A rental firm hires out swing gates for building sites, depots and events. It needs a self-contained powered linear opener that stands between the gate post and one leaf, and opens the leaf inward. Units are refitted to a new gate every few weeks, run by people who have had no training, and knocked about in transport. Two people hang one in a morning.

The leaf hangs on its own hinges and meets a ground stop at each end of its travel. Posts and leaves are steel and can be welded. On the firm's posts, the gate's hinge lies 210 mm along the closed leaf and 180 mm square to it, measured from the opener's post pivot. The firm's control box holds the run timer, direction relays and motor capacitor. It offers one common line, two direction lines and earth.

The leaf must stay where it stops, without power. In a power cut one person must be able to free it with nothing but the site key. Closing and opening force must be adjustable on site, but out of reach of passers-by.

| Need | Target or limit |
|---|---|
| Volume | 4,000 a year |
| Leaf | 3 m, 300 kg |
| Opening angle | 90° |
| Stroke | 400 mm |
| Closing thrust, highest setting | 6,300 N |
| Opening pull, highest setting | at least 4,000 N |
| Time for one swing | 45 s at most |
| Duty | 10 openings and closings an hour |
| Supply | 230 V, 50 Hz, 250 W |
| Protection | IP55, outdoors all year |
| Gap between opener and leaf, for hands | at least 70 mm |
| Size without brackets | 1,550 × 110 × 130 mm at most |
| Mass with brackets | 16 kg at most |

**Design reasoning**

**What the gate asks of the ram**

1. **Travel.** I put the front joint 160 mm off the leaf and 1,074 mm along it from the hinge. With the hinge at 210 and 180 mm, the distance between pins is then 1,284 mm shut and 895 mm at 90°, so the gate uses 389 mm. I give the ram the full 400 mm, from 890 to 1,290 mm; 395 mm would miss the brief and leave only 6 mm for both ends together. A 100 mm leaf bracket would be lighter, but near 80° it would leave the nose only about 1 mm off the leaf. At 160 mm the gap stays at 80 mm or more.

2. **Loads.** With the gate shut, the thrust line passes 177 mm from the hinge. 6,300 N there is 6,300 × 0.177 / 3 = 370 N at the leaf's tip. In the other direction, a 500 N shove at the tip puts 8.5 kN on the ram.

**Oil or a screw**

3. **Oil drives the rod.** Full thrust at 10 mm/s is 63 W. A self-locking screw returns about a third of its input, so it would need some 190 W at the shaft, more than the 180 W that a 250 W motor gives; slowed to 45 s a swing, it would still take some 165 W. Oil also limits force with a spring-loaded ball, whatever the speed.

4. **Bore 45, rod 20.** The areas are 1,590 and 1,276 mm². 4.2 MPa gives 6,680 N out, before seal friction. A 40 mm bore would need 5.3 MPa. Taken as a bare 20 mm rod over all 1,290 mm, the ram buckles at π²EI/L² = 9.8 kN, and the cylinder makes it stiffer than that; play at piston and bush, which weakens it, has to be worked in.

**Everything on one line**

5. **Layout.** The tank with motor and pump inside it, the valve block and the cylinder follow each other on one axis. A motor beside the cylinder would be shorter, but the motor's tank, 82 mm wide, and a 50 mm tube make 132 mm, too much for 110 mm side by side and for 130 mm one above the other. The motor runs in the tank's oil, which cools it and saves a shaft seal.

6. **The thrust path.** Thrust runs from a fork on the end casting through the tank's wall to the valve block. Four M6 rods clamp these metal on metal with 5 kN each, together three times the thrust. O-rings lie in grooves round the pilots, outside the load path.

**Pump and motor**

7. **A gerotor on the motor shaft.** It pumps either way, so reversing the motor reverses the rod. Six lobes in seven, 8 mm wide, give 0.78 cm³ a turn. At 1,350 rpm, less a tenth for slip, that is 0.95 l/min: 10 mm/s out and 12.4 mm/s in. At 4.2 MPa it needs 0.5 N m, or about 0.7 with losses; the motor gives 1.27.

8. **Bearings.** Two 6000 bearings sit in two like shields. A wave washer takes up the length tolerance.

**Holding, yielding and letting go**

9. **Lock valves.** The pump alone leaks an estimated 1 to 2 cm³/s under load, so the leaf would creep. Two ball checks trap the oil, and one shuttle between them opens the return side when the pump runs. They need no current. Each has a bypass screw that can defeat it.

10. **Thrust screws.** Each relief spring is 16 N/mm on a 3.5 mm seat. The closing screw meets its stop at 4.2 MPa, the opening screw at 3.6 MPa. A closing stop at 4 MPa would spare only 60 N for seal friction, which takes more. Nobody can screw them in further. But 0.1 mm of error in spring or stop shifts these by 0.17 MPa, so each head needs a shim, chosen when the reliefs are set, and a stop cut deeper to make room for it; the model has neither yet.

11. **Release.** One cone screw opens both cylinder sides to the tank within two turns. Its key stays stowed on it. All adjusters lie under a sliding lid with a cam lock.

**Joints at post and leaf**

12. **Post.** A 10 × 48 mm lug turns on an M12 bolt's plain shank. At 95 mm from the pivot, 6,300 N bends it to 156 MPa in S355. Every closing repeats that at the weld, whose fatigue life has to be worked out.

13. **Leaf.** A ball-joint rod end forgives a bracket welded on slightly askew, and screws out by 15 mm. Its pin is 42CrMo4: 6,300 N × 4 mm on the 11.5 mm neck is 169 MPa, reversed at every stroke. The pin is pressed through the lug and welded on both faces; notch and welds need a fatigue sum too.

**Covers meant to survive hire**

14. An extruded roof covers the rod and stays put while the rod moves beneath it. Its front half is cut 17 mm higher so that the leaf lug can pass. Die-cast caps close the ends. The ram is hung with its rod out: the eye then lies under a cut in the ridge, and the circlip goes on from above before the nose is fitted.

**Power and cable**

15. One four-core cable enters through an M16 gland. Its cores end on an oil-tight socket, so oil can't creep along them. There are no limit switches: the gate meets its stop, the relief valve spills, and the timer ends the run. Anyone caught would be held by up to 6,680 × 0.177 / 3 = 390 N at the tip with the gate nearly shut, by up to 6,680 × 0.277 / 3 = 620 N there in mid-swing, and by more nearer the hinge; so the leaf needs pressure-sensitive edges that make the control box reverse the ram, proved by force tests to EN 12453. A thermal cut-out sits in the winding.

**How the pieces are made, at 4,000 a year**

- Die-cast A380: rear cap, valve cover, lid, nose, motor shields and front head. They need draft and even walls; slides form the side dishes.
- Gravity die-cast A356: the end casting, whose thick fork is fed through its plate.
- Extruded 6063: tank and rod cover, each of one constant section.
- Milled 6061: the valve block, with drillings from all six sides.
- Sintered, hardened and lapped as a pair: the pump's gears. Turned and ground cast iron: the pump body and port plate.
- Turned: shaft, piston, chromed C45 rod, seats, valve screws and bronze bush. The cylinder is honed S355 tube.
- Rolled threads on drawn wire: all tie rods.
- Laser-cut S355: both lugs.
- Moulded: release key and cap pin.
- Bought: motor, bearings, balls, seals, rod end, lock, gland, socket, standard nuts and screws.

**Assembly and service**

1. Fit shuttle, seats, balls, springs and screws to the valve block.
2. Bolt on the closed pump, then build up shields, armature and stator on four M4 rods.
3. Slide the tank over. The motor's leads reach out of it, so the plug is mated in the open before the end casting closes it.
4. Fit cylinder tube, transfer tube, and rod with head and piston. Fill, bleed, set the reliefs, and test pressure and insulation.
5. Fit valve cover, key, lock and lid, then screw the eye with its locknut into the rod.
6. On site, weld the lugs and pin the ram to the post. Fit rear cap, cover rods and rod cover, set the eye on the leaf's pin with its circlip, then fit the nose.

Filler and breather are reached by pulling the rear cap's pin.

**Check against the brief**

| Target | Verdict |
|---|---|
| 4,000 a year | Not costed; the processes are chosen for it |
| Leaf of 3 m, 300 kg | Met for moving it; holding it is not shown: it needs the electric lock named below when shut, and a sum for shoves when open or midway. Bringing it to speed in a second takes 900 kg m² × 0.07 rad/s / 0.177 m = 360 N |
| 90° opening | Met if the leaf lug is welded within 5 mm of its place: 6 mm of travel is left when shut, and 5 mm when open. A lug 7 mm too near the hinge costs half a degree |
| Stroke 400 mm | Met: 1,290 − 890 = 400 mm. The gate uses 389 |
| Closing 6,300 N | Not shown: if the seals take a twentieth, 4.2 MPa × 1,590 mm² × 0.95 = 6,340 N, but 0.1 mm at the stop can cost 250 N. It needs the shims; to be tested |
| Opening 4,000 N | To be tested, with the shims: 3.6 MPa × 1,276 mm² = 4,590 N before friction, about 4,150 N less a twentieth for the seals and 0.1 mm at the stop |
| Swing in 45 s | 39 s closing and 31 s opening with a tenth of slip; to be tested with hot oil, which leaks more |
| Ten cycles an hour | To be tested: the motor runs about 20 % of the time, and oil temperature decides |
| 230 V, 250 W | Met by the motor's rating; the firm must confirm that its box has a 12.5 µF capacitor |
| IP55 | To be tested, above all at the filtered breather under the rear cap. For frost, the oil's grade and its drag on the rotor have to be worked out |
| 70 mm to the leaf | Met: 80 mm or more |
| Size | Met: 1,384 × 94 × 117 mm |
| Mass 16 kg | Met by estimate: about 14 kg with oil |
| Holds without power | To be tested for creep; see below for shoves |
| Freed by hand | Met at the ram: site key, then the stowed release key. The electric lock named below must open with the site key too |
| Force adjustable, locked away | Met: a thrust screw for each way, under the locked lid |
| Hung by two people in a morning | To be tested; welding the lugs takes most of it |
| Refits, untrained users, transport | Each new gate needs two lugs of its own. Drop tests and a trial with untrained users are still to come |

**Weak spots still open**

- The locked cylinder yields to nothing. That 500 N shove raises it to 5.3 MPa, and sun on trapped oil can add up to about 1 MPa a degree. Leaves of 2 m or more, so this 3 m one too, need an electric lock at the tip to take wind and shoves; the heating remains to be tested. With the leaf open or midway the ram takes them alone, and that load has to be worked out. Twenty degrees could mean 20 MPa and a burst: each locked side needs a small relief valve to the tank, set below what the cylinder is worked out to bear, but above 5.3 MPa on the pushing side and above 8,500 / 1,276 = 6.7 MPa on the pulling side, which takes a shove the other way when the leaf has stopped just short of shut.
- With the rod right out, only about 23 mm lies between the middles of the piston's guide band and the bush. Some 40 N of the ram's weight at the eye, 455 mm out, becomes about 800 N on the bush, and thrust through the play adds to it. More guide length would make the ram longer between its pins, where the gate spares 5 mm, so tank or block would have to shrink. Wear there needs an endurance test.

**Caught by the leaf, burst by the sun, shoved by the wind**

Three needs are still missed, and the model that follows has none of them: the leaf's pressure-sensitive edges, the heat reliefs and the electric lock. For the edges, the firm must say whether its control box can take their signal and reverse the ram; for the lock, whether it can feed one, as it offers no line for it. For the reliefs, the pressure that tube, tie rods, seals and the slender rod bear has to be worked out, and room found in the valve block. Without the edges, the heat reliefs and, for leaves of 2 m or more, the lock, no ram may go out on hire.

design.py (build123d, millimetres) builds the pieces and their assembly, and ends with product, the parts list, where each made piece names the folder of its shop programs. Its other words: bodies: what moves as one, the first standing still; joins: how the copies of a body hold; joints: a tree, each at 0 in the pose drawn; after: joints that move first; holds_by: the pair that keeps a setting, or hand, or load; stops: copies that meet at the end of a range; couples: gears, screws, belts and cables; cables: drawn only; order: each copy with the way it comes from, and how far; show: about six seconds of the product at work; stands: false if it is held, hung or bolted down; mounted: what a wall, door or bench holds; comes_out: pulls right out; yearly: how many are made in a year; spec: the ratings, loads, sizes and flows of such a product; drives: what moves each axis; tools: tool points with their payload. Part 1 of 3:

FILE: design.py
"""Self-contained hydraulic ram for swing gates, 400 mm size: motor, pump, tank, valve block and cylinder on one axis.

Stations run along the ram from the rear pivot to the nose (X); Y points to the lock's side, Z up from the rod's axis.
Round pieces are built about their own Z; their outlines are lists of (diameter, z).
"""
import math
from collections import namedtuple
from functools import cache

from build123d import *


# ---- the ram as a whole
LENGTH, AXIS_HEIGHT = 1384, 46
PIN_CENTRES, STROKE = 890, 400
EYE_X = PIN_CENTRES + STROKE                    # the rod stands right out, as it does when the ram is hung
BORE, ROD_D = 45, 20
TAIL_X = -35                                    # the rear cap overhangs the fork by 15
DRAFT = math.tan(math.radians(0.7))             # of the die-cast covers, along the ram
SHELL = 2.5                                     # wall of the die-cast covers

# ---- tank. With the rod in, it is filled up to the filler's hole, which leaves 0.2 l of air; the open breather lets that follow the
# rod and the oil's warmth. The motor stands in the oil
BLOCK_X = 341                                   # where the tank meets the valve block
TANK_W, TANK_H, TANK_R, TANK_L = 82, 86, 8, 277
TANK_WALL, TANK_FILLET, TANK_ROD_AT, TANK_PORT = 3, 4, (33.5, 35.5), 6.6    # a dry port for a tie rod in each corner
# Both ends of the tank are bare, and bear metal on metal: each rod is drawn up to 5 kN (6 N m), together three times the thrust.
PILOT_H, PILOT_PLAY, PILOT_LEAD = 3, 0.15, 0.6  # block and end casting each enter the tank with a pilot
GASKET_CORD, GASKET_GROOVE = 1.5, (2, 1.15)     # an O-ring lies in a groove round each pilot, squeezed by 23 %
TANK_X = BLOCK_X - TANK_L

# ---- end casting with the fork, from the tank's seat; under the rear cap
END_X = TANK_X
END_PLATE, END_RIB, END_WEB, END_STOCK, SPOT_FACE = 9, 22, 7, 1.2, 1
FORK_TIP, FORK_W, FORK_GAP, FORK_H, FORK_FACED = -20, 34, 10.4, 24, 28     # tip and end of the faced part, as stations
FORK_STOCK = 2.1                                # on each face, at the root
PIVOT_HOLE = 12.1
BOLT_L, BOLT_PLAIN, BOLT_SHANK, BOLT_HEAD = 40, 22.5, 12, (18, 7.5)         # M12 x 40: fork and lug run on its greased plain shank
GLAND_AT, GLAND_BOSS, BOSS_H, GLAND_WASHER = (15, 28), 23, 4, 1.2
FILL_AT, BREATHER_AT, EARTH_AT = (-17, 29), (-2, 35.5), (-12, 8)
FILL_PLUG = (12, 17, 3)                         # DIN 908 M12 x 1.5: length, collar, its height

# ---- rear cap, about the pivot
CAP_W, CAP_H, CAP_R, CAP_FRONT = 89, 92, 10.5, 96
CAP_GAP, CAP_STEP, CAP_DISH = 0.8, 0.6, 0.8     # room round the tank at the mouth; height of the step; depth of the side dishes
CAP_SHOULDER = 20
CAP_TAIL = [(9, 85, 85), (-4, 80, 74), (-15, 72, 61), (-25, 57, 44), (-31, 42, 34), (TAIL_X, 28, 26)]   # station, width, height
CAP_SCOOP = [(CAP_FRONT, 41), (77, 0)]          # the front edge: where it leaves the corner, and its deepest point
CAP_CHEVRON = [(42, 29), (28, 17), (14, 0)]     # the step's line on the sides
CAP_DISH_LINE = [(90, 31), (62, 24), (42, 12), (36, 0)]
CAP_SLOT, CAP_NOTCH_X = 22, -13                 # the post lug swings in this slot
# The cable's slit ends in a grommet, so that the ram can lie flat on the floor
CAP_SLIT, GROMMET_AT, GROMMET_LEAN = 11, (-15, 12, -29.5), 35
GROMMET_D, GROMMET_GROOVE, GROMMET_LIP = 16, 3, 2.5
CAP_PIN_X, CAP_PIN_HOLE, CAP_PIN_SEAT = 50, 7, 6
PIN_HEAD_D, PIN_HEAD_H, PIN_L = 18, 4.8, 55
PIN_NECK = (10, 1.5)                            # the head stands off the cap, so that two fingernails get under it
PIN_BLADE, PIN_BULGE, PIN_EYE = 3, 6.9, (4, 44)  # its flat shank bulges round an eye of this width and length
PIN_RAMP = 1.5                                  # 20 degrees, behind the cast web

# ---- rod cover: a gable section, rounded about three points next to the tie rods
GABLE_RIDGE, GABLE_SIDE, GABLE_LEAN = 30, 29, 23
COVER_R, COVER_WALL = 9, 2
COVER_LOW, COVER_RELIEF = -36, -19              # lower edge, rear and front
COVER_STEP_X, COVER_STEP_L, COVER_STEP_R = 839, 18, 10
RIDGE_CUT, RIDGE_CUT_Z = 21, 28                 # under the nose the ridge is cut back, for circlip pliers

# ---- valve cover and lid, from the cover's rear edge
HOOD_X, HOOD_L, HOOD_W, HOOD_LOW, HOOD_R = 302, 131, 92, -46, 11
HOOD_SHOULDER, HOOD_DECK = 43.7, 46
HOOD_GAP, HOOD_SIDE_GAP = 1.3, 1.7              # round the tank at the mouth; the draft leaves 0.65 at the block's flange
HOOD_SCOOP = [(0, 30), (7, 25), (20, 20), (31, 10), (38, -6), (40, -28)]
HOOD_DISH_LINE = [(-5, 34), (20, 33), (45, 26), (67, 13), (75, 0), (67, -14), (36, -30)]
HOOD_DISH, HOOD_CHIN_R = 1.1, 22
HOOD_DOME = [(62, 64), (100, 56.5), (HOOD_L, 47)]         # station and radius of the dome that rounds the front corners off
HOOD_DOME_EDGE = 6
TURRET_X, TURRET_CORNER, TURRET_FRONT = 96, 117, 130.5
BEAK_TIP, BEAK_FOOT = 155, 1
WINDOW_X, WELL_W, UPSTAND_X, UPSTAND_TOP, DECK_X = 53, 76.5, 22, 51, 8
RAIL_X, RAIL_Z, RAIL_H, RAIL_OUT, RAIL_PLAY = 34, 49, 3, 2, 0.3
HOOD_SCREW_X, HOOD_PAD = 46, 16                 # the screw draws a pad under the deck onto the flange
LOCK_Y, LOCK_Z, LOCK_BOSS, LOCK_FACE = 26.5, 47, 24, 131.3
LOCK_FLANGE, LOCK_L, LOCK_NECK, LOCK_CAM = (21, 2.5), 19, 7, (14, 3)
LOCK_D, LOCK_FLATS, LOCK_PLAY = 16, 14, 0.2     # two flats clock the barrel in its double-D hole
LOCK_SEAT, LOCK_CLIP = 115.5, (19, 0.7, 0.4)    # its spring clip bears here, under the lid: size, thickness, barb
LID_TOP, LID_CROWN, LID_EAVE, LID_INNER_W, LID_R = 71, 69.5, (44, 57), 83, 9
LID_BACK = [(-5, 50), (92, LID_TOP), (170, 68)]  # three points of its back, seen from the side
GRIP_RISE, GRIP_EAVE = 1.2, 3.5                 # the raised vee that the thumb pushes on
GRIP_TIP, GRIP_SPREAD, GRIP_SLOPE = 95, 1.8, 1.2
PANEL_TIP, PANEL_W, PANEL_DEPTH = 70, 70, 0.7   # the sunken triangle inside it
TAB_T, TAB_W, TAB_H, TAB_LOW = 3, 9, 16, 51.5
TAB_X = LOCK_FACE - LOCK_L - LOCK_NECK + TAB_T / 2 + 0.6

# ---- nose plug, from the rear end of its ridge
NOSE_L, NOSE_R, NOSE_GAP, NOSE_EDGE = 84, 12, 0.2, 10
NOSE_X = TAIL_X + LENGTH - NOSE_L
NOSE_MOUTH = [(0, 43), (9, 27), (20, 9), (25, -6), (25.5, COVER_RELIEF)]
NOSE_STEP_LINE = [(11, 45), (17, 40), (32, 34.5), (49, 22), (55, 4), (55.5, COVER_RELIEF)]
NOSE_BROW = [(33, 42.5), (68, 28), (NOSE_L - 0.5, -4)]
NOSE_CHIN = [(60, COVER_RELIEF), (66, -22), (69, -30), (70, -42)]
NOSE_PANEL = [(0, 38), (7, 24), (14, 12), (19, -1), (17, -20), (0, -29)]    # half of the sunken shield on the brow, from the front
NOSE_STEP, NOSE_STOP_X, NOSE_RIB, NOSE_LOW = 0.7, 34, 2.5, -37.7
NUT_WELL_D, NUT_WELL_X = 15, 62                 # room for a 10 mm box spanner
SLEEVE_AF, SLEEVE_L, SLEEVE_THREAD = 10, 18, 11

# ---- valve block, from the tank's seat
BLOCK_FLANGE, BLOCK_L, BLOCK_SIDE, BLOCK_TOP, BLOCK_LOW, BLOCK_R = 13.5, 47, 36, 36, -38, 4
SPIGOT_D, SPIGOT_L, SPIGOT_GROOVE = BORE - 0.06, 7, (41.8, 2.2, 2.6)        # groove: root, from the shoulder, width
VALVE_X, RELEASE_X = 22, 36                     # the two planes of drillings
GALLERY_D, EXPANDER_D, EXPANDER_L = 3.5, 5, 5.5
SHUTTLE_Z, SHUTTLE_D, SHUTTLE_TRAVEL, SHUTTLE_PORT, SHUTTLE_PORT_Y = -11, 9, 2.2, 2, 4.3
GALLERY_Y, FEED_Y, LINK_Y, BYPASS_Y, DRAIN_AT, SUCTION_Z = 11, 10, 20, 23, (13, 14), -30
SEAT_D, SEAT_L, SEAT_HOLE, SEAT_Y = 10.5, 4, 4, 13.5
CHECK_BALL, CHECK_SPRING, SUCTION_SPRING = 6, (6, 0.5, 8.1), (6, 0.4, 8)    # springs: outside, wire, fitted length
RELIEF_BALL, RELIEF_SPRING, RELIEF_Z = 5, (6, 1, 9.5), 6.5
RELIEF_SPARE = {1: 0.42, -1: 0.05}               # from a thrust screw's setting down to its stop, on the pushing and the pulling side
RELIEF_SEAT_D, RELIEF_SEAT_GRIP = 6.5, 0.05     # its press fit alone holds the seat against the pump, also in hot oil
BYPASS_SEAT, BYPASS_Z, GLAND_BORE_Z, SCREW_BORE = 4, -2.5, 27, 10
RELEASE_Y, RELEASE_Z, RELEASE_PORT, RELEASE_PORT_Y, RELEASE_BORE, RELEASE_SQUARE = -17.5, 11, 2.5, -15, 14, 7
RELEASE_SEAT_L, RELEASE_EDGES, RELEASE_CONE = 9, (3.5, 7), 20               # the seat's two edges lie on one cone of this half angle
CHANNEL_W, CHANNEL_DEPTH, CHANNEL_END = 3, 2.5, -31
CAGE_HEAD, CAGE_THREAD, CAGE_NOSE, CAGE_BORE, CAGE_GAP, CAGE_KEY, PLUG_RING = (16, 3), 12, 9, 6.5, 0.5, (5, 3.5), 1.5
KEY_Z, KEY_H, KEY_HUB, KEY_SPAN, KEY_WING = 37.5, 20, 13.5, 36, 5

# ---- pump and motor
PUMP_D, PLATE_D, PLATE_T, PUMP_L, PUMP_SPIGOT = 48, 58, 6, 16, (20, 2)      # the plate's rim keeps the suction seats in
PUMP_SCREW_R, PUMP_DOWEL_AT = 18.5, (13, -13)
LOBES, THROW, LOBE_CIRCLE, LOBE_R, RING_D, PUMP_W = 7, 1, 11, 3, 28, 8      # 0.78 cm3 a turn; at 1350 rpm and a tenth of slip, 0.95 l/min
# Rotor and ring are lapped as a pair, and picked to suit their pocket. At 3.5 MPa the faces then leak 0.5 cm3/s at most and the
# tips 0.6, of 17.5, with oil of 15 mPa s; hot, at 8 mPa s, it is 2 cm3/s in all.
RING_PLAY, END_PLAY, TIP_GAP, POCKET_LEAD = 0.04, 0.015, 0.01, 0.4
KIDNEY_R, KIDNEY_W, KIDNEY_DEPTH, KIDNEY_ARC = 8.5, 3, 3, (42, 146)
SHADOW_DEPTH = 0.8                              # like kidneys in the pocket's floor let the gears float
STATOR_D, STATOR_BORE, STACK, WINDING = 70, 40.6, 100, (61, 43, 16)         # winding heads: outside, inside, length; 2.8 or more off the shields
ROTOR_D, ROTOR_BORE, ROTOR_GRIP, SHAFT_COLLAR = 40, 12, 25, 14
BEARING = (10, 26, 8)                           # 6000
SHIELD_D, SHIELD_L, SHIELD_DISC, SHIELD_RIM, SHIELD_LIP, SHIELD_HUB, SHIELD_STOCK = 74.6, 27, 4, 3, 3, 34, 0.5
SHIELD_WINDOW, MOTOR_ROD_AT, EAR_D = (11, 24.5), (22.5, 32.5), 9
DRIVE_D, DRIVE_FLAT, END_FLOAT = 8, 3, 1        # a wave washer takes up the stack's tolerance
PUMP_FACE = BLOCK_X - PILOT_H                   # the end of the block's pilot
PUMP_X = PUMP_FACE - PLATE_T - PUMP_L
STATOR_X = PUMP_X - SHIELD_L + SHIELD_RIM - STACK
MOTOR_X = STATOR_X - SHIELD_L + SHIELD_RIM      # the rear shield's outer face
MOTOR_EARTH_Z = 25

# ---- cylinder, under the rod cover
TUBE_X, TUBE_D, TIE_R = BLOCK_X + BLOCK_L, 50, 28.5
PISTON_X, PISTON_L, PISTON_D = TUBE_X + SPIGOT_L, 24, 44.6
PISTON_SEAL, PISTON_BAND = (37, 4, 4.5), (42, 11, 9.7)                      # grooves: root, from the rear face, width
ROD_THREAD, ROD_PILOT = (14, 1.5), (16, 7)
TUBE_L = STROKE + PISTON_L + 2 * SPIGOT_L
HEAD_X = TUBE_X + TUBE_L
HEAD_FLANGE, HEAD_L, HEAD_BOSS, HEAD_EAR, HEAD_STOCK = 6, 28, 36, 6.2, 0.6
BUSH_D, BUSH_L, HEAD_GALLERY = 27, 15, 34
ROD_SEAL, WIPER = (26, BUSH_L, 5.5), (26, 22.5, 4)                          # grooves: root, from the flange, width
WIPER_MOUTH, WIPER_L = 22.5, 6                  # ISO 6195 type C: the lip stands out through this bore
TRANSFER_AT, TRANSFER_D, TRANSFER_BORE, TRANSFER_IN = (-LINK_Y, -21), 7, 3, 7
EYE_D, EYE_W, EYE_BALL, EYE_REACH, EYE_SHANK, EYE_THREAD = 34, 8, (18, 10), 26, 62, 33     # M12 rod end, 12 bore; screwed out by 15, it still holds by 15
ROD_END = PIN_CENTRES - EYE_REACH - 6
COUPLER_L, M6_NUT, M4_NUT, NUT_COLLAR = 18, 5.2, 3.2, 1.8

POST_LUG, POST_ANGLE, POST_EDGE = (95, 48, 10), -153, 1.5                   # length from the pivot, width, thickness; 6300 N bends it to 160 MPa
POST_RECESS = (20, 88, 32, 1.5, 3.5)            # radius about the pivot, far end, width, depth, corner radius
LEAF_LUG, LEAF_TIP_R, LEAF_HEEL, LEAF_ANGLE = (160, 80, 12), 18, 25, -172   # so long, it keeps the nose 80 off the leaf all through the swing
LEAF_STOP = 63                                  # swung forward, it meets the nose's chin at this angle; in use it stays at 80 or more
LEAF_DROP = 35                                  # of its underside; 6300 N at the eye twists it to 100 MPa by the pin, and bends it to 80 at the leaf
LEAF_HOLE, LEAF_BOSS, LEAF_SPIGOT, LEAF_PIN = (122, 10), 22, 18, 12
CABLE_D = 7.5                                   # rubber-sheathed, 4 x 1 mm2


# ======================================================================== shapes that several pieces share
def rounded(x, w, h, r, z=0):
    """A rounded rectangle across the ram at station x."""
    with BuildSketch(Plane.YZ.offset(x)) as section:
        with Locations((0, z)):
            RectangleRounded(w, h, r)
    return section.sketch


def gable(x, r, low):
    """The rod cover's outline at station x, with corners of radius r; the lower two are centred at height low."""
    foot = GABLE_SIDE + low * math.tan(math.radians(GABLE_LEAN))
    with BuildSketch(Plane.YZ.offset(x)) as section:
        Polygon((0, GABLE_RIDGE), (-GABLE_SIDE, 0), (-foot, low), (foot, low), (GABLE_SIDE, 0), align=None)
        offset(amount=r)
    return section.sketch


def tapered(*sections):
    """A ruled body through the sections."""
    with BuildPart() as body:
        loft(sections, ruled=True)
    return body.part


def side_face(curve, closing, y=0):
    """An outline seen from the side: a smooth curve, closed by straight lines through more points."""
    with BuildSketch(Plane.XZ.offset(-y)) as face:
        with BuildLine():
            Spline(*curve)
            Polyline(curve[-1], *closing, curve[0])
        make_face()
    return face.sketch


def across(curve, closing, half=70):
    """That outline, drawn right across the ram."""
    with BuildPart() as body:
        extrude(side_face(curve, closing), amount=half, both=True)
    return body.part


def slab(x0, x1, y0, y1, z0, z1):
    with BuildPart() as body:
        with Locations((x0, y0, z0)):
            Box(x1 - x0, y1 - y0, z1 - z0, align=Align.MIN)
    return body.part


def cone_x(x0, d0, x1, d1, y=0, z=0):
    """A drafted round along the ram."""
    with BuildPart() as body:
        with Locations(Plane((x0, y, z), x_dir=(0, 1, 0), z_dir=(1, 0, 0))):
            Cone(d0 / 2, d1 / 2, x1 - x0, align=(Align.CENTER, Align.CENTER, Align.MIN))
    return body.part


def both_ways(half_line):
    """A line that ends on the axis, and its mirror image below."""
    return [*half_line, *[(x, -z) for x, z in half_line[-2::-1]]]


def dish(line, closing, wall_y, depth, side):
    """A shallow dish in a side wall at wall_y, with a sloping rim."""
    way = 1 if line[len(line) // 2][0] > line[0][0] else -1
    return tapered(side_face(line, closing, side * (wall_y - depth)),
                   side_face([(x + way * 5, z * 1.12) for x, z in line], [(x, z * 1.12) for x, z in closing], side * (wall_y - depth + 3)))


def half_section(outside, inside=None):
    """Half of a round piece, for a revolve about Z: its outline and its bore as (diameter, z), both with z rising."""
    inside = inside or [(0, outside[0][1]), (0, outside[-1][1])]
    with BuildSketch(Plane.XZ) as section:
        Polygon(*[(d / 2, z) for d, z in [*outside, *inside[::-1]]], align=None)
    return section.sketch


def band(d0, d1, z, width):
    """The section of a plain ring or groove between two diameters."""
    return half_section([(max(d0, d1), z), (max(d0, d1), z + width)], [(min(d0, d1), z), (min(d0, d1), z + width)])


# A drilling enters at a point along a direction. Its steps are (kind, diameter, depth): "drill" ends in a point,
# "flat" in a flat floor, "ream" and "bore" finish a fit, and "tap" adds its pitch.
Drilling = namedtuple("Drilling", "name at along steps")
POINT, LEAD_IN = math.tan(math.radians(20)), 0.3


def is_fit(hole):
    """Its mouth is reamed or bored, and gets a lead-in."""
    return max(hole.steps, key=lambda step: step[1])[0] in ("ream", "bore")


def drilled(drillings):
    """What those drillings take away."""
    cutters = []
    for hole in drillings:
        depths = sorted({step[2] for step in hole.steps})
        outline, top = [], 0
        for depth in depths:
            kind, d = max((step for step in hole.steps if step[2] >= depth), key=lambda step: step[1])[:2]
            outline = outline[:-1] + [(d, depth)] if outline and outline[-1][0] == d else outline + [(d, top), (d, depth)]
            top = depth
        if is_fit(hole):
            outline[:1] = [(outline[0][0] + 2 * LEAD_IN, 0), (outline[0][0], LEAD_IN)]
        with BuildPart() as cutter:
            revolve(half_section(outline, [(0, 0), (0, top + (kind == "drill") * POINT * d / 2)]), axis=Axis.Z)
        cutters.append(cutter.part.moved(Plane(hole.at, z_dir=hole.along).location))
    return cutters


def tapped(drillings):
    """The inside threads of those drillings."""
    return [{"male": False, "d": step[1], "pitch": step[3], "from": list(hole.at), "to": list(Vector(hole.at) + Vector(hole.along) * step[2])}
            for hole in drillings for step in hole.steps if step[0] == "tap"]


def corners(y, z):
    return [(y, z), (-y, z), (-y, -z), (y, -z)]


# ======================================================================== rear cap
def cap_section(x, w, h, r):
    lean = DRAFT * (CAP_FRONT - x)
    return rounded(x, w - 2 * lean, h - 2 * lean, r - lean)


def cap_body(w, h, r, inset, front):
    """The cap's sleeve and its tapering tail, inset from the outside by so much."""
    tail = [rounded(x + inset * k / len(CAP_TAIL), a - 2 * inset, b - 2.3 * inset, CAP_R - inset) for k, (x, a, b) in enumerate(CAP_TAIL, 1)]
    shoulder = cap_section(CAP_SHOULDER, w, h, r)
    with BuildPart() as body:
        loft([shoulder, *tail], ruled=inset > 0)
        add(tapered(cap_section(front, w, h, r), shoulder))
    return body.part


def cap_room(grow=0.0):
    g = CAP_GAP + grow
    return cap_body(TANK_W + 2 * g, TANK_H + 2 * g, TANK_R + g, SHELL - 0.5 - grow, CAP_FRONT + 30)


def cap_scoop(shift=0.0):
    """All that lies ahead of the cap's front edge."""
    (corner, z), (deepest, _) = CAP_SCOOP
    with BuildPart() as body:
        with BuildSketch(Plane.XZ):
            with BuildLine():
                ThreePointArc((corner - shift, z), (deepest - shift, 0), (corner - shift, -z))
                Polyline((corner - shift, -z), (corner - shift, -100), (corner + 60, -100), (corner + 60, 100), (corner - shift, 100), (corner - shift, z))
            make_face()
        extrude(amount=100, both=True)
    return body.part


def cap_notch():
    """The notch through the tail, for the post lug."""
    return tapered(rounded(TAIL_X - 5, 120, CAP_SLOT + 1.2, 3), rounded(CAP_NOTCH_X, 120, CAP_SLOT, 3))


def cap_slot():
    """The notch runs on along the post's side."""
    return tapered(rounded(CAP_NOTCH_X, 60, CAP_SLOT, 3), rounded(CAP_FRONT + 20, 62, CAP_SLOT + 3, 3)).moved(Pos(0, -30))


def cap_slit():
    """The cable's slit runs from the notch down the tail's underside."""
    x, y, z = GROMMET_AT
    return tapered(rounded(TAIL_X - 5, CAP_SLIT + 0.8, 45, 1, z), rounded(x + CAP_SLIT / 2 - 0.5, CAP_SLIT, 44, 1, z)).moved(Pos(0, y))


@cache
def make_rear_cap():
    chevron, step_x = both_ways(CAP_CHEVRON), CAP_CHEVRON[0][0]
    with BuildPart() as cap:
        add(tapered(cap_section(CAP_FRONT + 5, CAP_W, CAP_H, CAP_R), cap_section(0, CAP_W, CAP_H, CAP_R)))
        add(across(chevron, [(step_x + 1, -50), (120, -50), (120, 50), (step_x + 1, 50)]), mode=Mode.INTERSECT)       # the raised front band
        add(cap_body(CAP_W - 2 * CAP_STEP, CAP_H - 2 * CAP_STEP, CAP_R - CAP_STEP, 0, CAP_FRONT + 2))
        for side in (1, -1):
            add(dish(both_ways(CAP_DISH_LINE), [(110, -33), (110, 33)], CAP_W / 2 - 0.5, CAP_DISH, side), mode=Mode.SUBTRACT)
        for cutter in (cap_scoop(), cap_room(), cap_notch(), cap_slot(), cap_slit()):
            add(cutter, mode=Mode.SUBTRACT)
        with BuildSketch(Plane.XZ):
            with Locations((CAP_PIN_X, 0)):
                Circle(CAP_PIN_HOLE / 2)
        extrude(amount=-CAP_W, mode=Mode.SUBTRACT)
    return cap.part


# ======================================================================== valve cover and lid
def hood_half(x):
    return HOOD_W / 2 - DRAFT * x


def hood_section(x):
    """Round below, with square shoulders for the lid."""
    low = HOOD_LOW + DRAFT * (x - HOOD_SCOOP[-1][0])
    with BuildSketch(Plane.YZ.offset(x)) as section:
        with Locations((0, low)):
            Rectangle(2 * hood_half(x), HOOD_SHOULDER - low, align=(Align.CENTER, Align.MIN))
        fillet(section.vertices().group_by(Axis.Y)[0], HOOD_R)
    return section.sketch


def hood_nose(inset):
    """The dome that rounds the front corners off, with the chin cut from it."""
    front = HOOD_L - inset
    rim = [(min(x, front), r - inset + 0.3 * (x - min(x, front))) for x, r in HOOD_DOME]
    with BuildPart() as nose:
        with BuildSketch():
            with BuildLine():
                ThreePointArc(*rim)
                Polyline(rim[2], (front, 0), (-40, 0), (-40, rim[0][1]), rim[0])
            outline = make_face()
            fillet(outline.vertices().group_by(Axis.X)[-1].sort_by(Axis.Y)[-1], HOOD_DOME_EDGE - inset)
        revolve(axis=Axis.X)
        with BuildSketch(Plane.XZ):
            with BuildLine():
                start, end = (HOOD_L - HOOD_CHIN_R - 12, HOOD_LOW - 0.5 + inset), (front + 1, HOOD_LOW + HOOD_CHIN_R)
                ThreePointArc(start, (HOOD_L - 9 - 0.7 * inset, HOOD_LOW + 6.5 + 0.7 * inset), end)
                Polyline(end, (end[0] + 20, end[1]), (end[0] + 20, -80), (start[0] - 30, -80), start)
            make_face()
        extrude(amount=70, both=True, mode=Mode.SUBTRACT)
    return nose.part


def hood_room(grow=0.0):
    def section(x):
        side, g = (gap - DRAFT * x + grow for gap in (HOOD_SIDE_GAP, HOOD_GAP))
        return rounded(x, TANK_W + 2 * side, TANK_H + 2 * g, TANK_R + g)
    with BuildPart() as room:
        add(tapered(section(-30), section(HOOD_L + 5)))
        add(hood_nose(SHELL - grow), mode=Mode.INTERSECT)
    return room.part


def turret_plan(z, inset, rear):
    """The outline from above of the lock's turret, which the lid and the window under it follow."""
    corner, front = TURRET_CORNER - inset, TURRET_FRONT - inset
    with BuildSketch(Plane.XY.offset(z)) as plan:
        with BuildLine():
            ThreePointArc((corner, -hood_half(corner) + inset), (front, 0), (corner, hood_half(corner) - inset))
            Polyline((corner, hood_half(corner) - inset), (rear, hood_half(rear) - inset), (rear, inset - hood_half(rear)), (corner, -hood_half(corner) + inset))
        make_face()
        fillet([v for v in plan.vertices() if abs(v.X - corner) < 0.01], 7)
    return plan.sketch


def vault(drop, x0=-10, x1=HOOD_L + 10):
    """All that lies under the lid's arch, lowered by drop."""
    y, z = LID_EAVE
    radius = (y * y + (LID_CROWN - z) ** 2) / (2 * (LID_CROWN - z))
    with BuildPart() as body:
        with BuildSketch(Plane.YZ.offset(x0)):
            with Locations((0, LID_CROWN - radius)):
                Circle(radius - drop)
        extrude(amount=x1 - x0)
    return body.part


def hood_well():
    """The well under the lid, and the window from it down to the valve screws and the lock."""
    def plan(z, rear):
        lean = math.tan(math.radians(1.2)) * (z - UPSTAND_TOP)
        front, half = TURRET_FRONT - 3 + lean, WELL_W / 2 + lean
        with BuildSketch(Plane.XY.offset(z)) as outline:
            with BuildLine():
                ThreePointArc((front - 10, -half), (front, 0), (front - 10, half))
                Polyline((front - 10, half), (rear - lean, half), (rear - lean, -half), (front - 10, -half))
            make_face()
            fillet(outline.vertices(), 3)
        return outline.sketch
    with BuildPart() as well:
        add(tapered(plan(22, -10), plan(80, -10)))
        with BuildSketch(Plane.XZ):
            Polygon((-20, 0), (WINDOW_X + 1, 0), (WINDOW_X, HOOD_DECK), (-20, HOOD_DECK), align=None)
        extrude(amount=50, both=True, mode=Mode.SUBTRACT)
        for z in (20, LOCK_Z + LOCK_D / 2 + 2):                                          # the seat of the lock's clip stands into it
            with BuildSketch(Plane.XY.offset(z)):
                with Locations((LOCK_SEAT + DRAFT * (z - LOCK_Z), LOCK_Y - LOCK_BOSS / 2 + DRAFT * (z - LOCK_Z))):
                    RectangleRounded(40, 40, 2, align=Align.MIN)
        loft(ruled=True, mode=Mode.SUBTRACT)
    return well.part


def double_d(play):
    """The lock barrel's section, so much larger."""
    with BuildSketch() as section:
        Circle((LOCK_D + play) / 2)
        Rectangle(2 * LOCK_D, LOCK_FLATS + play, mode=Mode.INTERSECT)
    return section.sketch


def hood_mouth():
    """The opening that takes the rod cover."""
    x0, x1 = HOOD_L - 22, BEAK_TIP + 2
    with BuildPart() as mouth:
        add(tapered(gable(x0, COVER_R + 0.2, -40), gable(x1, COVER_R + 0.2 + DRAFT * (x1 - x0), -40)))
        with BuildSketch(Plane.XZ):
            Polygon((x0 - 1, COVER_LOW - 0.3), (x0 - 1, -60), (x1 + 1, -60), (x1 + 1, COVER_LOW - 1.1), align=None)
        extrude(amount=50, both=True, mode=Mode.SUBTRACT)
    return mouth.part


def hood_scoop(shift=0.0):
    """All that lies behind the cover's rear edge."""
    line = [(x + shift, z) for x, z in HOOD_SCOOP]
    return across(line, [(line[-1][0] + 0.6, -100), (-60, -100), (-60, 110), (shift, 110)], 100)


@cache
def hood_casting():
    """The valve cover as it leaves the die."""
    upstand = LID_INNER_W / 2 - 2 * RAIL_PLAY
    with BuildPart() as beak:
        add(tapered(gable(HOOD_L - 12, COVER_R + 3.2, -20), gable(BEAK_TIP + 2, COVER_R + 2.7, -20)))
        with BuildSketch(Plane.XZ):
            Polygon((HOOD_L - 13, BEAK_FOOT), (HOOD_L - 3, BEAK_FOOT), (BEAK_TIP + 1, 44), (HOOD_L - 13, 44), align=None)
        extrude(amount=50, both=True, mode=Mode.INTERSECT)
    with BuildPart() as turret:
        extrude(turret_plan(16, 0.2, TURRET_X), amount=60, dir=(0, 0, 1))
        add(vault(SHELL + RAIL_PLAY), mode=Mode.INTERSECT)
    with BuildPart() as hood:
        add(tapered(hood_section(-2), hood_section(HOOD_L + 2)))
        add(hood_nose(0), mode=Mode.INTERSECT)
        add(turret.part)
        add(beak.part)
        with BuildSketch(Plane.XZ):                                                      # deck and upstand, with a rail along each side
            Polygon((DECK_X, 33), (TURRET_X + 8, 33), (TURRET_X + 8, UPSTAND_TOP), (UPSTAND_X + 6, UPSTAND_TOP), (UPSTAND_X, HOOD_DECK), (DECK_X, HOOD_DECK), align=None)
        extrude(amount=upstand, both=True)
        add(slab(-5, DECK_X, 1 - upstand, upstand - 1, 33, 50), mode=Mode.SUBTRACT)
        rail = upstand + RAIL_OUT + RAIL_PLAY
        add(slab(RAIL_X, TURRET_X + 2, -rail, rail, RAIL_Z - RAIL_H / 2 + RAIL_PLAY, RAIL_Z + RAIL_H / 2 - RAIL_PLAY))
        for side in (1, -1):
            add(dish(HOOD_DISH_LINE, [(-5, -32)], hood_half(WINDOW_X), HOOD_DISH, side), mode=Mode.SUBTRACT)
        add(cone_x(TURRET_CORNER, LOCK_BOSS + 2, LOCK_FACE, LOCK_BOSS - 0.5, LOCK_Y, LOCK_Z))                 # the lock's boss, outside
        add(hood_room(), mode=Mode.SUBTRACT)
        add(cone_x(LOCK_SEAT - 1, LOCK_BOSS - 3, HOOD_L - 1, LOCK_BOSS - 1.5, LOCK_Y, LOCK_Z))                # and inside
        with BuildSketch(Plane.XZ):                                                      # the pad, with a lead-in
            pad = [(x, TANK_H / 2 + DRAFT * (WINDOW_X - x)) for x in (HOOD_SCREW_X - 4.5, WINDOW_X + 3)]
            Polygon((HOOD_SCREW_X - 10, HOOD_DECK - 1), *pad, (WINDOW_X + 3, HOOD_DECK - 1), align=None)
        extrude(amount=HOOD_PAD / 2, both=True)
        for cutter in (hood_scoop(), hood_well(), hood_mouth()):
            add(cutter, mode=Mode.SUBTRACT)
        add(tapered(*[Plane.YZ.offset(x) * Pos(LOCK_Y, LOCK_Z) * double_d(LOCK_PLAY + 2 * DRAFT * (x - LOCK_SEAT)) for x in (LOCK_SEAT - 2, LOCK_FACE + 1)]), mode=Mode.SUBTRACT)
    return hood.part


HOOD_HOLES = [Drilling("fixing screw", (HOOD_SCREW_X, 0, HOOD_DECK), (0, 0, -1), [("drill", 5.5, 5)])]


@cache
def make_valve_cover():
    with BuildPart() as hood:
        add(hood_casting())
        add(drilled(HOOD_HOLES), mode=Mode.SUBTRACT)
    return hood.part


def lid_back(drop):
    """All that lies under the line of the lid's back, lowered by drop."""
    line = [(x, z - drop) for x, z in LID_BACK]
    with BuildPart() as body:
        with BuildSketch(Plane.XZ):
            with BuildLine():
                ThreePointArc(*line)
                Polyline(line[-1], (line[-1][0], 30), (line[0][0], 30), line[0])
            make_face()
        extrude(amount=60, both=True)
    return body.part


def lid_plan(z, inset, front):
    half, rear = HOOD_W / 2 - inset, 0.6 * inset
    with BuildSketch(Plane.XY.offset(z)) as outline:
        with BuildLine():
            ThreePointArc((front - 14.5, -half), (front, 0), (front - 14.5, half))
            Polyline((front - 14.5, half), (rear, half), (rear, -half), (front - 14.5, -half))
        make_face()
        fillet(outline.vertices(), LID_R - inset / 2)
    return outline.sketch


def lid_room(grow=0.0):
    inset = (HOOD_W - LID_INNER_W) / 2 - grow
    with BuildPart() as room:
        add(tapered(lid_plan(HOOD_SHOULDER - 5, inset - 0.3, HOOD_L + 30), lid_plan(LID_TOP, inset + 0.6, HOOD_L + 30)))
        add(vault(SHELL - grow), mode=Mode.INTERSECT)
        add(lid_back(SHELL + GRIP_RISE - grow), mode=Mode.INTERSECT)
    return room.part


def lid_relief(grow=0.0):
    """Where the lid's skirts end and its roof runs on over the turret."""
    with BuildPart() as relief:
        with BuildSketch(Plane.XZ):
            Polygon((TURRET_X - 2.2 - grow, 30), (HOOD_L + 40, 30), (HOOD_L + 40, 80), (TURRET_X + 0.9 - grow, 80), align=None)
        extrude(amount=52, both=True)
        add(vault(SHELL - grow, x1=HOOD_L + 50), mode=Mode.INTERSECT)
    return relief.part


def lid_notch():
    """The rear wall ends above the deck."""
    with BuildPart() as notch:
        with BuildSketch(Plane.YZ.offset(-5)):
            Polygon((-42, 30), (42, 30), (LID_INNER_W / 2 - 0.6, HOOD_DECK + 0.5), (0.6 - LID_INNER_W / 2, HOOD_DECK + 0.5), align=None)
        extrude(amount=20)
    return notch.part


@cache
def lid_casting():
    """The lid as it leaves the die."""
    low, front = HOOD_SHOULDER + RAIL_PLAY, TURRET_FRONT - 2
    with BuildPart() as grip:                                                            # the raised vee
        for z, tip in ((low + 6, GRIP_TIP + GRIP_SLOPE * (LID_TOP - low - 6)), (LID_TOP + 1, GRIP_TIP - GRIP_SLOPE)):
            with BuildSketch(Plane.XY.offset(z)) as vee:
                Polygon((-40, -60), (tip - 60 * GRIP_SPREAD, -60), (tip, 0), (tip - 60 * GRIP_SPREAD, 60), (-40, 60), align=None)
                fillet(vee.vertices().sort_by(Axis.X)[-1], 6)
        loft(ruled=True)
        add(lid_back(0), mode=Mode.INTERSECT)
        add(vault(-GRIP_EAVE), mode=Mode.INTERSECT)
    with BuildPart() as panel:
        with BuildSketch(Plane.XY.offset(low)) as triangle:
            heel = PANEL_TIP - GRIP_SPREAD * PANEL_W / 2
            Polygon((-4, -PANEL_W / 2), (heel, -PANEL_W / 2), (PANEL_TIP, 0), (heel, PANEL_W / 2), (-4, PANEL_W / 2), align=None)
            fillet(triangle.vertices().sort_by(Axis.X)[-1], 1)
        extrude(amount=LID_TOP - low + 2, taper=-2)
        add(lid_back(PANEL_DEPTH), mode=Mode.SUBTRACT)
    with BuildPart() as lid:
        add(vault(0))
        add(lid_back(GRIP_RISE), mode=Mode.INTERSECT)
        add(grip.part)
        add(tapered(lid_plan(low, 0, front), lid_plan(UPSTAND_TOP + 1, 0.2, front - 0.2), lid_plan(LID_TOP + 1, 7, front - 2)), mode=Mode.INTERSECT)
        add(panel.part, mode=Mode.SUBTRACT)
        add(lid_room(), mode=Mode.SUBTRACT)
        add(lid_relief(), mode=Mode.SUBTRACT)
        add(lid_notch(), mode=Mode.SUBTRACT)
        add(lid_tab())
    return lid.part


RAIL_CUTTER = 20


@cache
def make_lid():
    with BuildPart() as lid:
        add(lid_casting())
        with BuildSketch(Plane.XY.offset(RAIL_Z - RAIL_H / 2)):                          # a groove in each skirt takes the rails
            with Locations((RAIL_X - RAIL_CUTTER / 2, 0)):
                RectangleRounded(TURRET_X + RAIL_CUTTER - RAIL_X + 10, LID_INNER_W + 2 * RAIL_OUT, RAIL_CUTTER / 2, align=(Align.MIN, Align.CENTER))
        extrude(amount=RAIL_H, mode=Mode.SUBTRACT)
    return lid.part


def lid_tab():
    """The tab that the lock's cam holds."""
    with BuildPart() as tab:
        with BuildSketch(Plane.XY.offset(TAB_LOW)):
            with Locations((TAB_X, LOCK_Y)):
                RectangleRounded(TAB_T, TAB_W, 1)
        extrude(amount=TAB_H, taper=-2)
        add(vault(SHELL / 2), mode=Mode.INTERSECT)
    return tab.part


# ======================================================================== nose plug
def shield_outline(x, r):
    """The gable with a round chin."""
    chin = GABLE_SIDE * math.cos(math.radians(GABLE_LEAN))
    y, z = chin * math.cos(math.radians(GABLE_LEAN)), -chin * math.sin(math.radians(GABLE_LEAN))
    with BuildSketch(Plane.YZ.offset(x)) as section:
        with BuildLine():
            Polyline((y, z), (GABLE_SIDE, 0), (0, GABLE_RIDGE), (-GABLE_SIDE, 0), (-y, z))
            ThreePointArc((-y, z), (0, -chin), (y, z))
        make_face()
        offset(amount=r)
    return section.sketch


def nose_brow(inset):
    """All that lies behind the nose's curved front."""
    (x0, z0), (x1, z1), (x2, z2) = NOSE_BROW
    with BuildPart() as body:
        with BuildSketch(Plane.XZ):
            with BuildLine():
                arc = ThreePointArc((x0 - 0.3 * inset, z0 - inset), (x1 - 0.7 * inset, z1 - 0.7 * inset), (x2 - inset, z2))
                chin = TangentArc(arc @ 1, (x2 - inset - 4, -45), tangent=arc % 1)
                Polyline(chin @ 1, (-40, -45), (-40, 50), (x0 - 5, 50), arc @ 0)
            make_face()
        extrude(amount=60, both=True)
    return body.part


def nose_body(r, inset, rear, edge):
    """The outline, of corner radius r at the rod cover's end, closed by the brow and rounded along it."""
    with BuildPart() as body:
        add(tapered(*[shield_outline(x, r - DRAFT * (x - NOSE_STOP_X)) for x in (rear, NOSE_L + 2)]))
        add(nose_brow(inset), mode=Mode.INTERSECT)
        brow = [f for f in body.faces().filter_by(GeomType.CYLINDER) if abs(f.axis_of_rotation.direction.Y) > 0.99]
        fillet([e for f in brow for e in f.edges() if sum(e in g.edges() for g in brow) == 1], edge)
    return body.part


def nose_behind(line, shift=0.0):
    line = [(x + shift, z) for x, z in line]
    return across(line, [(line[-1][0], -80), (-40, -80), (-40, 80), (line[0][0], 80)], 90)


def nose_under(shift=0.0):
    """The open underside, up to the chin."""
    line = [(x + shift, z + shift) for x, z in NOSE_CHIN]
    return across(line, [(line[-1][0], -80), (-45, -80), (-45, line[0][1] + 1.4)], 90)


def nose_room(grow=0.0):
    return nose_body(COVER_R + NOSE_GAP + grow, SHELL + 0.5 - grow, -20, NOSE_EDGE - SHELL + grow)


def nose_wells():
    with BuildPart() as wells:
        for y in (TIE_R, -TIE_R):
            add(cone_x(NUT_WELL_X, NUT_WELL_D - 0.8, NOSE_L + 4, NUT_WELL_D + 0.4, y))
            add(cone_x(NUT_WELL_X - 6, 6.6, NUT_WELL_X + 1, 7.1, y))
    return wells.part


def nose_panel():
    """The sunken shield on the brow."""
    with BuildPart() as panel:
        with BuildSketch(Plane.YZ.offset(NOSE_STOP_X)):
            with BuildLine():
                Spline(*NOSE_PANEL, tangents=((0.5, -1), (-1, 0)))
                mirror(about=Plane.YZ)
            make_face()
        extrude(amount=NOSE_L)
        add(nose_brow(NOSE_STEP), mode=Mode.SUBTRACT)
    return panel.part


@cache
def make_nose_plug():
    with BuildPart() as inside:                                                          # bosses for the nuts, and ribs that stop the rod cover
        for side in (1, -1):
            add(tapered(*[rounded(x, 2 * d, d, d / 2 - 1).moved(Pos(0, side * (TIE_R + d / 2))) for x, d in ((NUT_WELL_X - 3.5, NUT_WELL_D + 3.5), (NOSE_L, NUT_WELL_D + 5.5))]))
            add(tapered(rounded(NOSE_STOP_X, 10, NOSE_RIB, 0.5).moved(Pos(0, side * 39.5)), rounded(NOSE_L, 13, NOSE_RIB + 1.8, 0.5).moved(Pos(0, side * 39.5))))
        add(tapered(rounded(NOSE_STOP_X - RIDGE_CUT, NOSE_RIB, 12, 0.5, 40), rounded(NOSE_L, NOSE_RIB + 2.4, 17, 0.5, 40)))
        add(nose_room(1), mode=Mode.INTERSECT)
    with BuildPart() as skirt:                                                           # the sunken band that overlaps the rod cover
        add(tapered(shield_outline(-3, NOSE_R - NOSE_STEP), shield_outline(NOSE_STEP_LINE[-1][0] + 4, NOSE_R - NOSE_STEP - 0.3)))
        add(nose_behind(NOSE_STEP_LINE, 3), mode=Mode.INTERSECT)
    with BuildPart() as nose:
        add(nose_body(NOSE_R, 0, -2, NOSE_EDGE))
        add(nose_behind(NOSE_STEP_LINE), mode=Mode.SUBTRACT)
        add(skirt.part)
        add(nose_room(), mode=Mode.SUBTRACT)
        add(inside.part)
        for cutter in (nose_behind(NOSE_MOUTH), nose_under(), nose_wells(), nose_panel()):
            add(cutter, mode=Mode.SUBTRACT)
        split(bisect_by=Plane.XY.offset(NOSE_LOW))                                       # a small flat under the chin takes the gate
    return nose.part


SLEEVE_OUTLINE = [(SLEEVE_AF - 0.4, 0), (SLEEVE_AF + 2, 0.7), (SLEEVE_AF + 2, SLEEVE_L - 4.6), (SLEEVE_AF - 0.4, SLEEVE_L - 4)]
SLEEVE_DOME = (4, 3.4)                          # diameter of its flat top, half the radius of its round
SLEEVE_HOLE = [Drilling("cover rod", (0, 0, 0), (0, 0, 1), [("drill", 5, SLEEVE_THREAD + 2), ("tap", 6, SLEEVE_THREAD, 1)])]


def make_sleeve_nut():
    with BuildPart() as nut:
        with BuildSketch(Plane.XZ):
            with BuildLine():
                Polyline((SLEEVE_DOME[0] / 2, SLEEVE_L), (0, SLEEVE_L), (0, 0), *[(d / 2, z) for d, z in SLEEVE_OUTLINE])
                RadiusArc((SLEEVE_OUTLINE[-1][0] / 2, SLEEVE_OUTLINE[-1][1]), (SLEEVE_DOME[0] / 2, SLEEVE_L), -2 * SLEEVE_DOME[1])
            make_face()
        revolve(axis=Axis.Z)
        with BuildSketch():
            RegularPolygon(SLEEVE_AF / 2, 6, major_radius=False)
        extrude(amount=SLEEVE_L, mode=Mode.INTERSECT)
        add(drilled(SLEEVE_HOLE), mode=Mode.SUBTRACT)
    return nut.part


CAP_PIN_Y = CAP_W / 2 - 0.5 - CAP_DISH          # under its head
PIN_GRIP = CAP_PIN_Y - TANK_W / 2 + END_WEB     # from there to the back of the end casting's web
CAP_PIN_OUTLINE = [(1.6, -PIN_L), (PIN_BLADE + 0.4, 2 - PIN_L), (PIN_BULGE, -PIN_GRIP - 11), (PIN_BULGE, -PIN_GRIP - PIN_RAMP), (CAP_PIN_SEAT - 0.2, -PIN_GRIP), (CAP_PIN_SEAT - 0.2, 0),
                   (PIN_NECK[0], 0), (PIN_NECK[0] + 1, PIN_NECK[1]), (PIN_HEAD_D - 0.6, PIN_NECK[1]), (PIN_HEAD_D, PIN_NECK[1] + 0.3),
                   (PIN_HEAD_D, PIN_HEAD_H - 1.5), (PIN_HEAD_D - 2, PIN_HEAD_H - 0.6), (PIN_HEAD_D - 7, PIN_HEAD_H)]


def make_cap_pin():
    """A push pin: the two sides of its eye spring out behind the end casting's web. A pull of 10 to 20 N draws their ramps back through the hole."""
    with BuildPart() as pin:
        revolve(half_section(CAP_PIN_OUTLINE), axis=Axis.Z)
        for side in (1, -1):
            add(slab(-5, 5, *sorted((side * PIN_BLADE / 2, side * 5)), -PIN_L, 0), mode=Mode.SUBTRACT)
        with BuildSketch(Plane.XZ):
            with Locations((0, -1 - PIN_EYE[1] / 2)):
                Ellipse(PIN_EYE[0] / 2, PIN_EYE[1] / 2)
        extrude(amount=PIN_BLADE, both=True, mode=Mode.SUBTRACT)
    return pin.part


# ======================================================================== extrusions
COVER_L = NOSE_X + NOSE_STOP_X - TUBE_X


def cover_section():
    with BuildSketch(Plane.YZ) as section:
        add(Plane.YZ.to_local_coords(gable(0, COVER_R, -45)))
        add(Plane.YZ.to_local_coords(gable(0, COVER_R - COVER_WALL, -45)), mode=Mode.SUBTRACT)
        with Locations((0, COVER_LOW)):
            Rectangle(100, 40, align=(Align.CENTER, Align.MAX), mode=Mode.SUBTRACT)
        fillet(section.vertices().group_by(Axis.Y)[0], 0.5)
    return section.sketch


@cache
def make_rod_cover():
    step = COVER_STEP_X - TUBE_X
    with BuildPart() as cover:
        extrude(cover_section(), amount=COVER_L, dir=(1, 0, 0))
        with BuildSketch(Plane.XZ) as relief:                                            # the leaf lug passes under the front half
            Polygon((step - COVER_STEP_L, 2 * COVER_LOW - COVER_RELIEF), (COVER_L + 1, 2 * COVER_LOW - COVER_RELIEF), (COVER_L + 1, COVER_RELIEF), (step + COVER_STEP_L, COVER_RELIEF), align=None)
            fillet(relief.vertices().group_by(Axis.Y)[-1].sort_by(Axis.X)[0], COVER_STEP_R)
            with Locations((COVER_L - RIDGE_CUT, RIDGE_CUT_Z)):                          # the ridge is open over the eye
                Rectangle(2 * RIDGE_CUT, 2 * RIDGE_CUT, align=Align.MIN)
        extrude(amount=50, both=True, mode=Mode.SUBTRACT)
    return cover.part


def tank_room(grow=0.0):
    """The tank's inside, so much larger all round."""
    with BuildSketch() as room:
        Rectangle(TANK_W - 2 * TANK_WALL, TANK_H - 2 * TANK_WALL)
        with Locations(*corners(*TANK_ROD_AT)):
            Circle(TANK_PORT / 2 + TANK_WALL + 0.1, mode=Mode.SUBTRACT)
        fillet(room.vertices(), TANK_FILLET)
        if grow:
            offset(amount=grow)
    return room.sketch


def tank_section():
    with BuildSketch() as section:
        RectangleRounded(TANK_W, TANK_H, TANK_R)
        add(tank_room(), mode=Mode.SUBTRACT)
        with Locations(*corners(*TANK_ROD_AT)):
            Circle(TANK_PORT / 2, mode=Mode.SUBTRACT)
    return section.sketch


def make_tank():
    with BuildPart() as tank:
        extrude(Plane.YZ * tank_section(), amount=TANK_L, dir=(1, 0, 0))
    return tank.part


def tank_joint(side):
    """What is milled from a flange round its pilot, which stands toward +X (side = 1) or -X: the tank's seat, the groove and the lead-in."""
    with BuildPart() as pilot:
        extrude(tank_room(-PILOT_PLAY), amount=PILOT_H, dir=(0, 0, 1))
        chamfer(pilot.edges().group_by(Axis.Z)[-1], PILOT_LEAD)
    with BuildPart() as waste:
        Box(2 * TANK_W, 2 * TANK_H, 2 * PILOT_H, align=(Align.CENTER, Align.CENTER, Align.MIN))
        add(pilot.part, mode=Mode.SUBTRACT)
        with BuildSketch():
            add(tank_room(GASKET_GROOVE[0] - PILOT_PLAY))
            add(tank_room(-PILOT_PLAY), mode=Mode.SUBTRACT)
        extrude(amount=GASKET_GROOVE[1], dir=(0, 0, -1))
    return waste.part.moved(Plane(origin=(0, 0, 0), x_dir=(0, 1, 0), z_dir=(side, 0, 0)).location)


# ======================================================================== end casting
LEAN = math.tan(math.radians(1))                # draft of the castings that are machined
END_SEAT, GLAND_SEAT = SPOT_FACE - END_PLATE, -END_PLATE - BOSS_H                        # the spot faces on the fork's side
END_HOLES = [*[Drilling("tank rod", (0, y, z), (-1, 0, 0), [("drill", TANK_PORT, END_PLATE + 1)]) for y, z in corners(*TANK_ROD_AT)],
             Drilling("socket and gland", (PILOT_H, *GLAND_AT), (-1, 0, 0), [("drill", 14.5, 22), ("tap", 16, 20.5, 1.5)]),
             Drilling("earth screw", (PILOT_H, *EARTH_AT), (-1, 0, 0), [("drill", 3.3, 10), ("tap", 4, 8.5, 0.7)]),
             *[Drilling("nut's seat", (-END_PLATE, y, z), (1, 0, 0), [("flat", 13, SPOT_FACE)]) for y, z in corners(*TANK_ROD_AT)],
             Drilling("gland's seat", (GLAND_SEAT - SPOT_FACE, *GLAND_AT), (1, 0, 0), [("flat", GLAND_BOSS + 1, SPOT_FACE)]),
             Drilling("filler's seat", (-END_PLATE, *FILL_AT), (1, 0, 0), [("flat", 18, SPOT_FACE)]),
             Drilling("filler", (END_SEAT, *FILL_AT), (1, 0, 0), [("drill", 10.5, 16), ("tap", 12, 14.5, 1.5)]),
             Drilling("breather's seat", (-END_PLATE, *BREATHER_AT), (1, 0, 0), [("flat", 11, SPOT_FACE)]),
             Drilling("breather", (END_SEAT, *BREATHER_AT), (1, 0, 0), [("drill", 4.2, 14), ("tap", 5, 13, 0.8)])]
PIVOT_DRILLING = Drilling("pivot bolt", (-END_X, 0, FORK_H / 2 + 2), (0, 0, -1), [("drill", PIVOT_HOLE - 0.3, FORK_H + 7), ("ream", PIVOT_HOLE, FORK_H + 5)])
CAP_PIN_DRILLINGS = [Drilling("cap pin", (CAP_PIN_X - END_X, side * TANK_W / 2, 0), (0, -side, 0), [("drill", CAP_PIN_SEAT, END_WEB + 2.5)]) for side in (1, -1)]


def end_rib(x0, x1, w):
    """The fork's full height from x0 back to x1, drafted; w is its width at the plate."""
    at = lambda x: rounded(x, w + 2 * LEAN * (x + END_PLATE), FORK_H + 2 * FORK_STOCK + 2 * LEAN * (x + END_PLATE), 2)
    return tapered(at(x0), at(x1))


def fork_slot(w, x0):
    at = lambda x: rounded(x, w - 2 * LEAN * (x + END_PLATE), FORK_GAP - 2 * FORK_STOCK - 2 * LEAN * (x + END_PLATE), 1.5)
    return tapered(at(x0), at(FORK_TIP - END_X - 1))

@cache
def end_casting():
    """The end casting before it is machined."""
    top, rib = PILOT_H + END_STOCK, FORK_H + 2 * FORK_STOCK
    with BuildPart() as end:
        add(tapered(rounded(top, TANK_W + 0.1, TANK_H + 0.1, TANK_R + 0.05), rounded(-END_PLATE, TANK_W - 0.3, TANK_H - 0.3, TANK_R - 0.15)))
        add(end_rib(1 - END_PLATE, -END_RIB, TANK_W - 0.4))                              # two ribs across the plate, joined at the sides
        add(tapered(rounded(-END_PLATE, TANK_W - 0.4, rib + 3.8, 2), rounded(-END_PLATE - 2, TANK_W - 0.6, rib - 0.2, 2)))         # blended into it
        add(end_rib(1 - END_PLATE, FORK_TIP - END_X, FORK_W + 2))                        # they run on as the fork
        add(fork_slot(TANK_W - 2 * END_WEB, -END_PLATE), mode=Mode.SUBTRACT)
        add(cone_x(GLAND_SEAT - SPOT_FACE, GLAND_BOSS - 0.5, 1 - END_PLATE, GLAND_BOSS + 0.5, *GLAND_AT))
        for (y, z), d in ((GLAND_AT, 12.5), (FILL_AT, 8.5)):                             # cored leads for the two large threads
            add(cone_x(GLAND_SEAT - 2, d + 1, top + 1, d, y, z), mode=Mode.SUBTRACT)
    return end.part


@cache
def make_end_casting():
    tip, faced = FORK_TIP - END_X - 1, FORK_FACED - END_X
    with BuildPart() as end:
        add(end_casting())
        add(tank_joint(1), mode=Mode.SUBTRACT)
        for z0, z1 in ((-FORK_GAP / 2, FORK_GAP / 2), (FORK_H / 2, FORK_H), (-FORK_H, -FORK_H / 2)):       # the fork's four faces
            add(slab(tip, faced, -FORK_W, FORK_W, z0, z1), mode=Mode.SUBTRACT)
        add(drilled([*END_HOLES, PIVOT_DRILLING, *CAP_PIN_DRILLINGS]), mode=Mode.SUBTRACT)
    return end.part


# the pivot bolt, from under its head
BOLT_CORNERS = 1.2 * BOLT_HEAD[0]
BOLT_OUTLINE = [(BOLT_SHANK - 2.4, -BOLT_L), (BOLT_SHANK, 1.2 - BOLT_L), (BOLT_SHANK, 0), (BOLT_HEAD[0] - 0.4, 0), (BOLT_CORNERS, 1.1),
                (BOLT_CORNERS, BOLT_HEAD[1] - 1.1), (BOLT_HEAD[0] - 0.4, BOLT_HEAD[1])]


def make_pivot_bolt():
    with BuildPart() as bolt:
        revolve(half_section(BOLT_OUTLINE), axis=Axis.Z)
        with BuildSketch():
            RegularPolygon(BOLT_HEAD[0] / 2, 6, major_radius=False)
        extrude(amount=BOLT_L, both=True, mode=Mode.INTERSECT)
    return bolt.part


# ======================================================================== valve block
# Each pump port feeds an upright gallery. At its foot a suction check lets tank oil in; at its top a relief valve sets the thrust.
# In between it crosses the shuttle's bore, which ends in a lock valve on each side: pressure opens its own lock valve, and drives
# the shuttle across, which lifts the other ball. The returning oil goes to the pump's inlet, and what is too much goes through
# the shuttle's groove to the tank. The +Y side pushes, the -Y side pulls. A bypass screw, backed off, leads round its lock valve.
# Locked, the cylinder yields to nothing, so a leaf of 2 m or more gets an electric lock at its tip, which takes wind and shoves.
def cone_z(d):
    """The height at which the release screw's cone has this diameter."""
    return RELEASE_Z + (d - RELEASE_EDGES[1]) / 2 / math.tan(math.radians(RELEASE_CONE))


FORE, AFT, UP, DOWN = (1, 0, 0), (-1, 0, 0), (0, 0, 1), (0, 0, -1)
EXPANDER_SEAT = [("flat", EXPANDER_D - 0.2, EXPANDER_L + 0.8), ("ream", EXPANDER_D, EXPANDER_L + 0.2)]
HEAD_Z = GLAND_BORE_Z + 1.5                                                              # under the valve screws' heads
BALL_RISE = math.sqrt(CHECK_BALL ** 2 - SEAT_HOLE ** 2) / 2                              # of a check ball over its seat
SPRING_RISE, SUCTION_RISE = (math.sqrt(CHECK_BALL ** 2 - (outside - 2 * wire) ** 2) / 2 for outside, wire, _ in (CHECK_SPRING, SUCTION_SPRING))
RELIEF_RISE = math.sqrt(RELIEF_BALL ** 2 - GALLERY_D ** 2) / 2
RELIEF_SPRING_Z = RELIEF_Z + RELIEF_RISE + math.sqrt(RELIEF_BALL ** 2 - (RELIEF_SPRING[0] - 2 * RELIEF_SPRING[1]) ** 2) / 2
PUMP_SCREWS = [(PUMP_SCREW_R, 0), (0, PUMP_SCREW_R), (-PUMP_SCREW_R, 0), (0, -PUMP_SCREW_R)]
PUMP_DOWELS = [(side * PUMP_DOWEL_AT[0], PUMP_DOWEL_AT[1]) for side in (1, -1)]
TIE_RODS = [(0, TIE_R), (0, -TIE_R), (TIE_R, 0), (-TIE_R, 0)]
REAR, RELIEF_FLOOR, RELEASE_FLOOR = -PILOT_H, RELIEF_Z - SEAT_L, RELEASE_Z - RELEASE_SEAT_L
RELEASE_STEP = round(cone_z(RELEASE_EDGES[0]), 2)                                        # the height of the seat's lower edge
RELEASE_WAIST = (SEAT_D - 1.6, RELEASE_STEP + 0.1, 2.4)                                  # the groove round the seat: root, height, width
RELEASE_LINE_Z = RELEASE_WAIST[1] + RELEASE_WAIST[2] / 2


def gallery(name, at, along, depth, plugged=False, d=GALLERY_D):
    return Drilling(name, at, along, [("drill", d, depth), *EXPANDER_SEAT * plugged])


def screw_gland(d, floor):
    """The plain bore for a valve screw's head and O-ring."""
    return [("flat", d - 0.4, BLOCK_TOP - floor), ("bore", d, BLOCK_TOP - floor)]
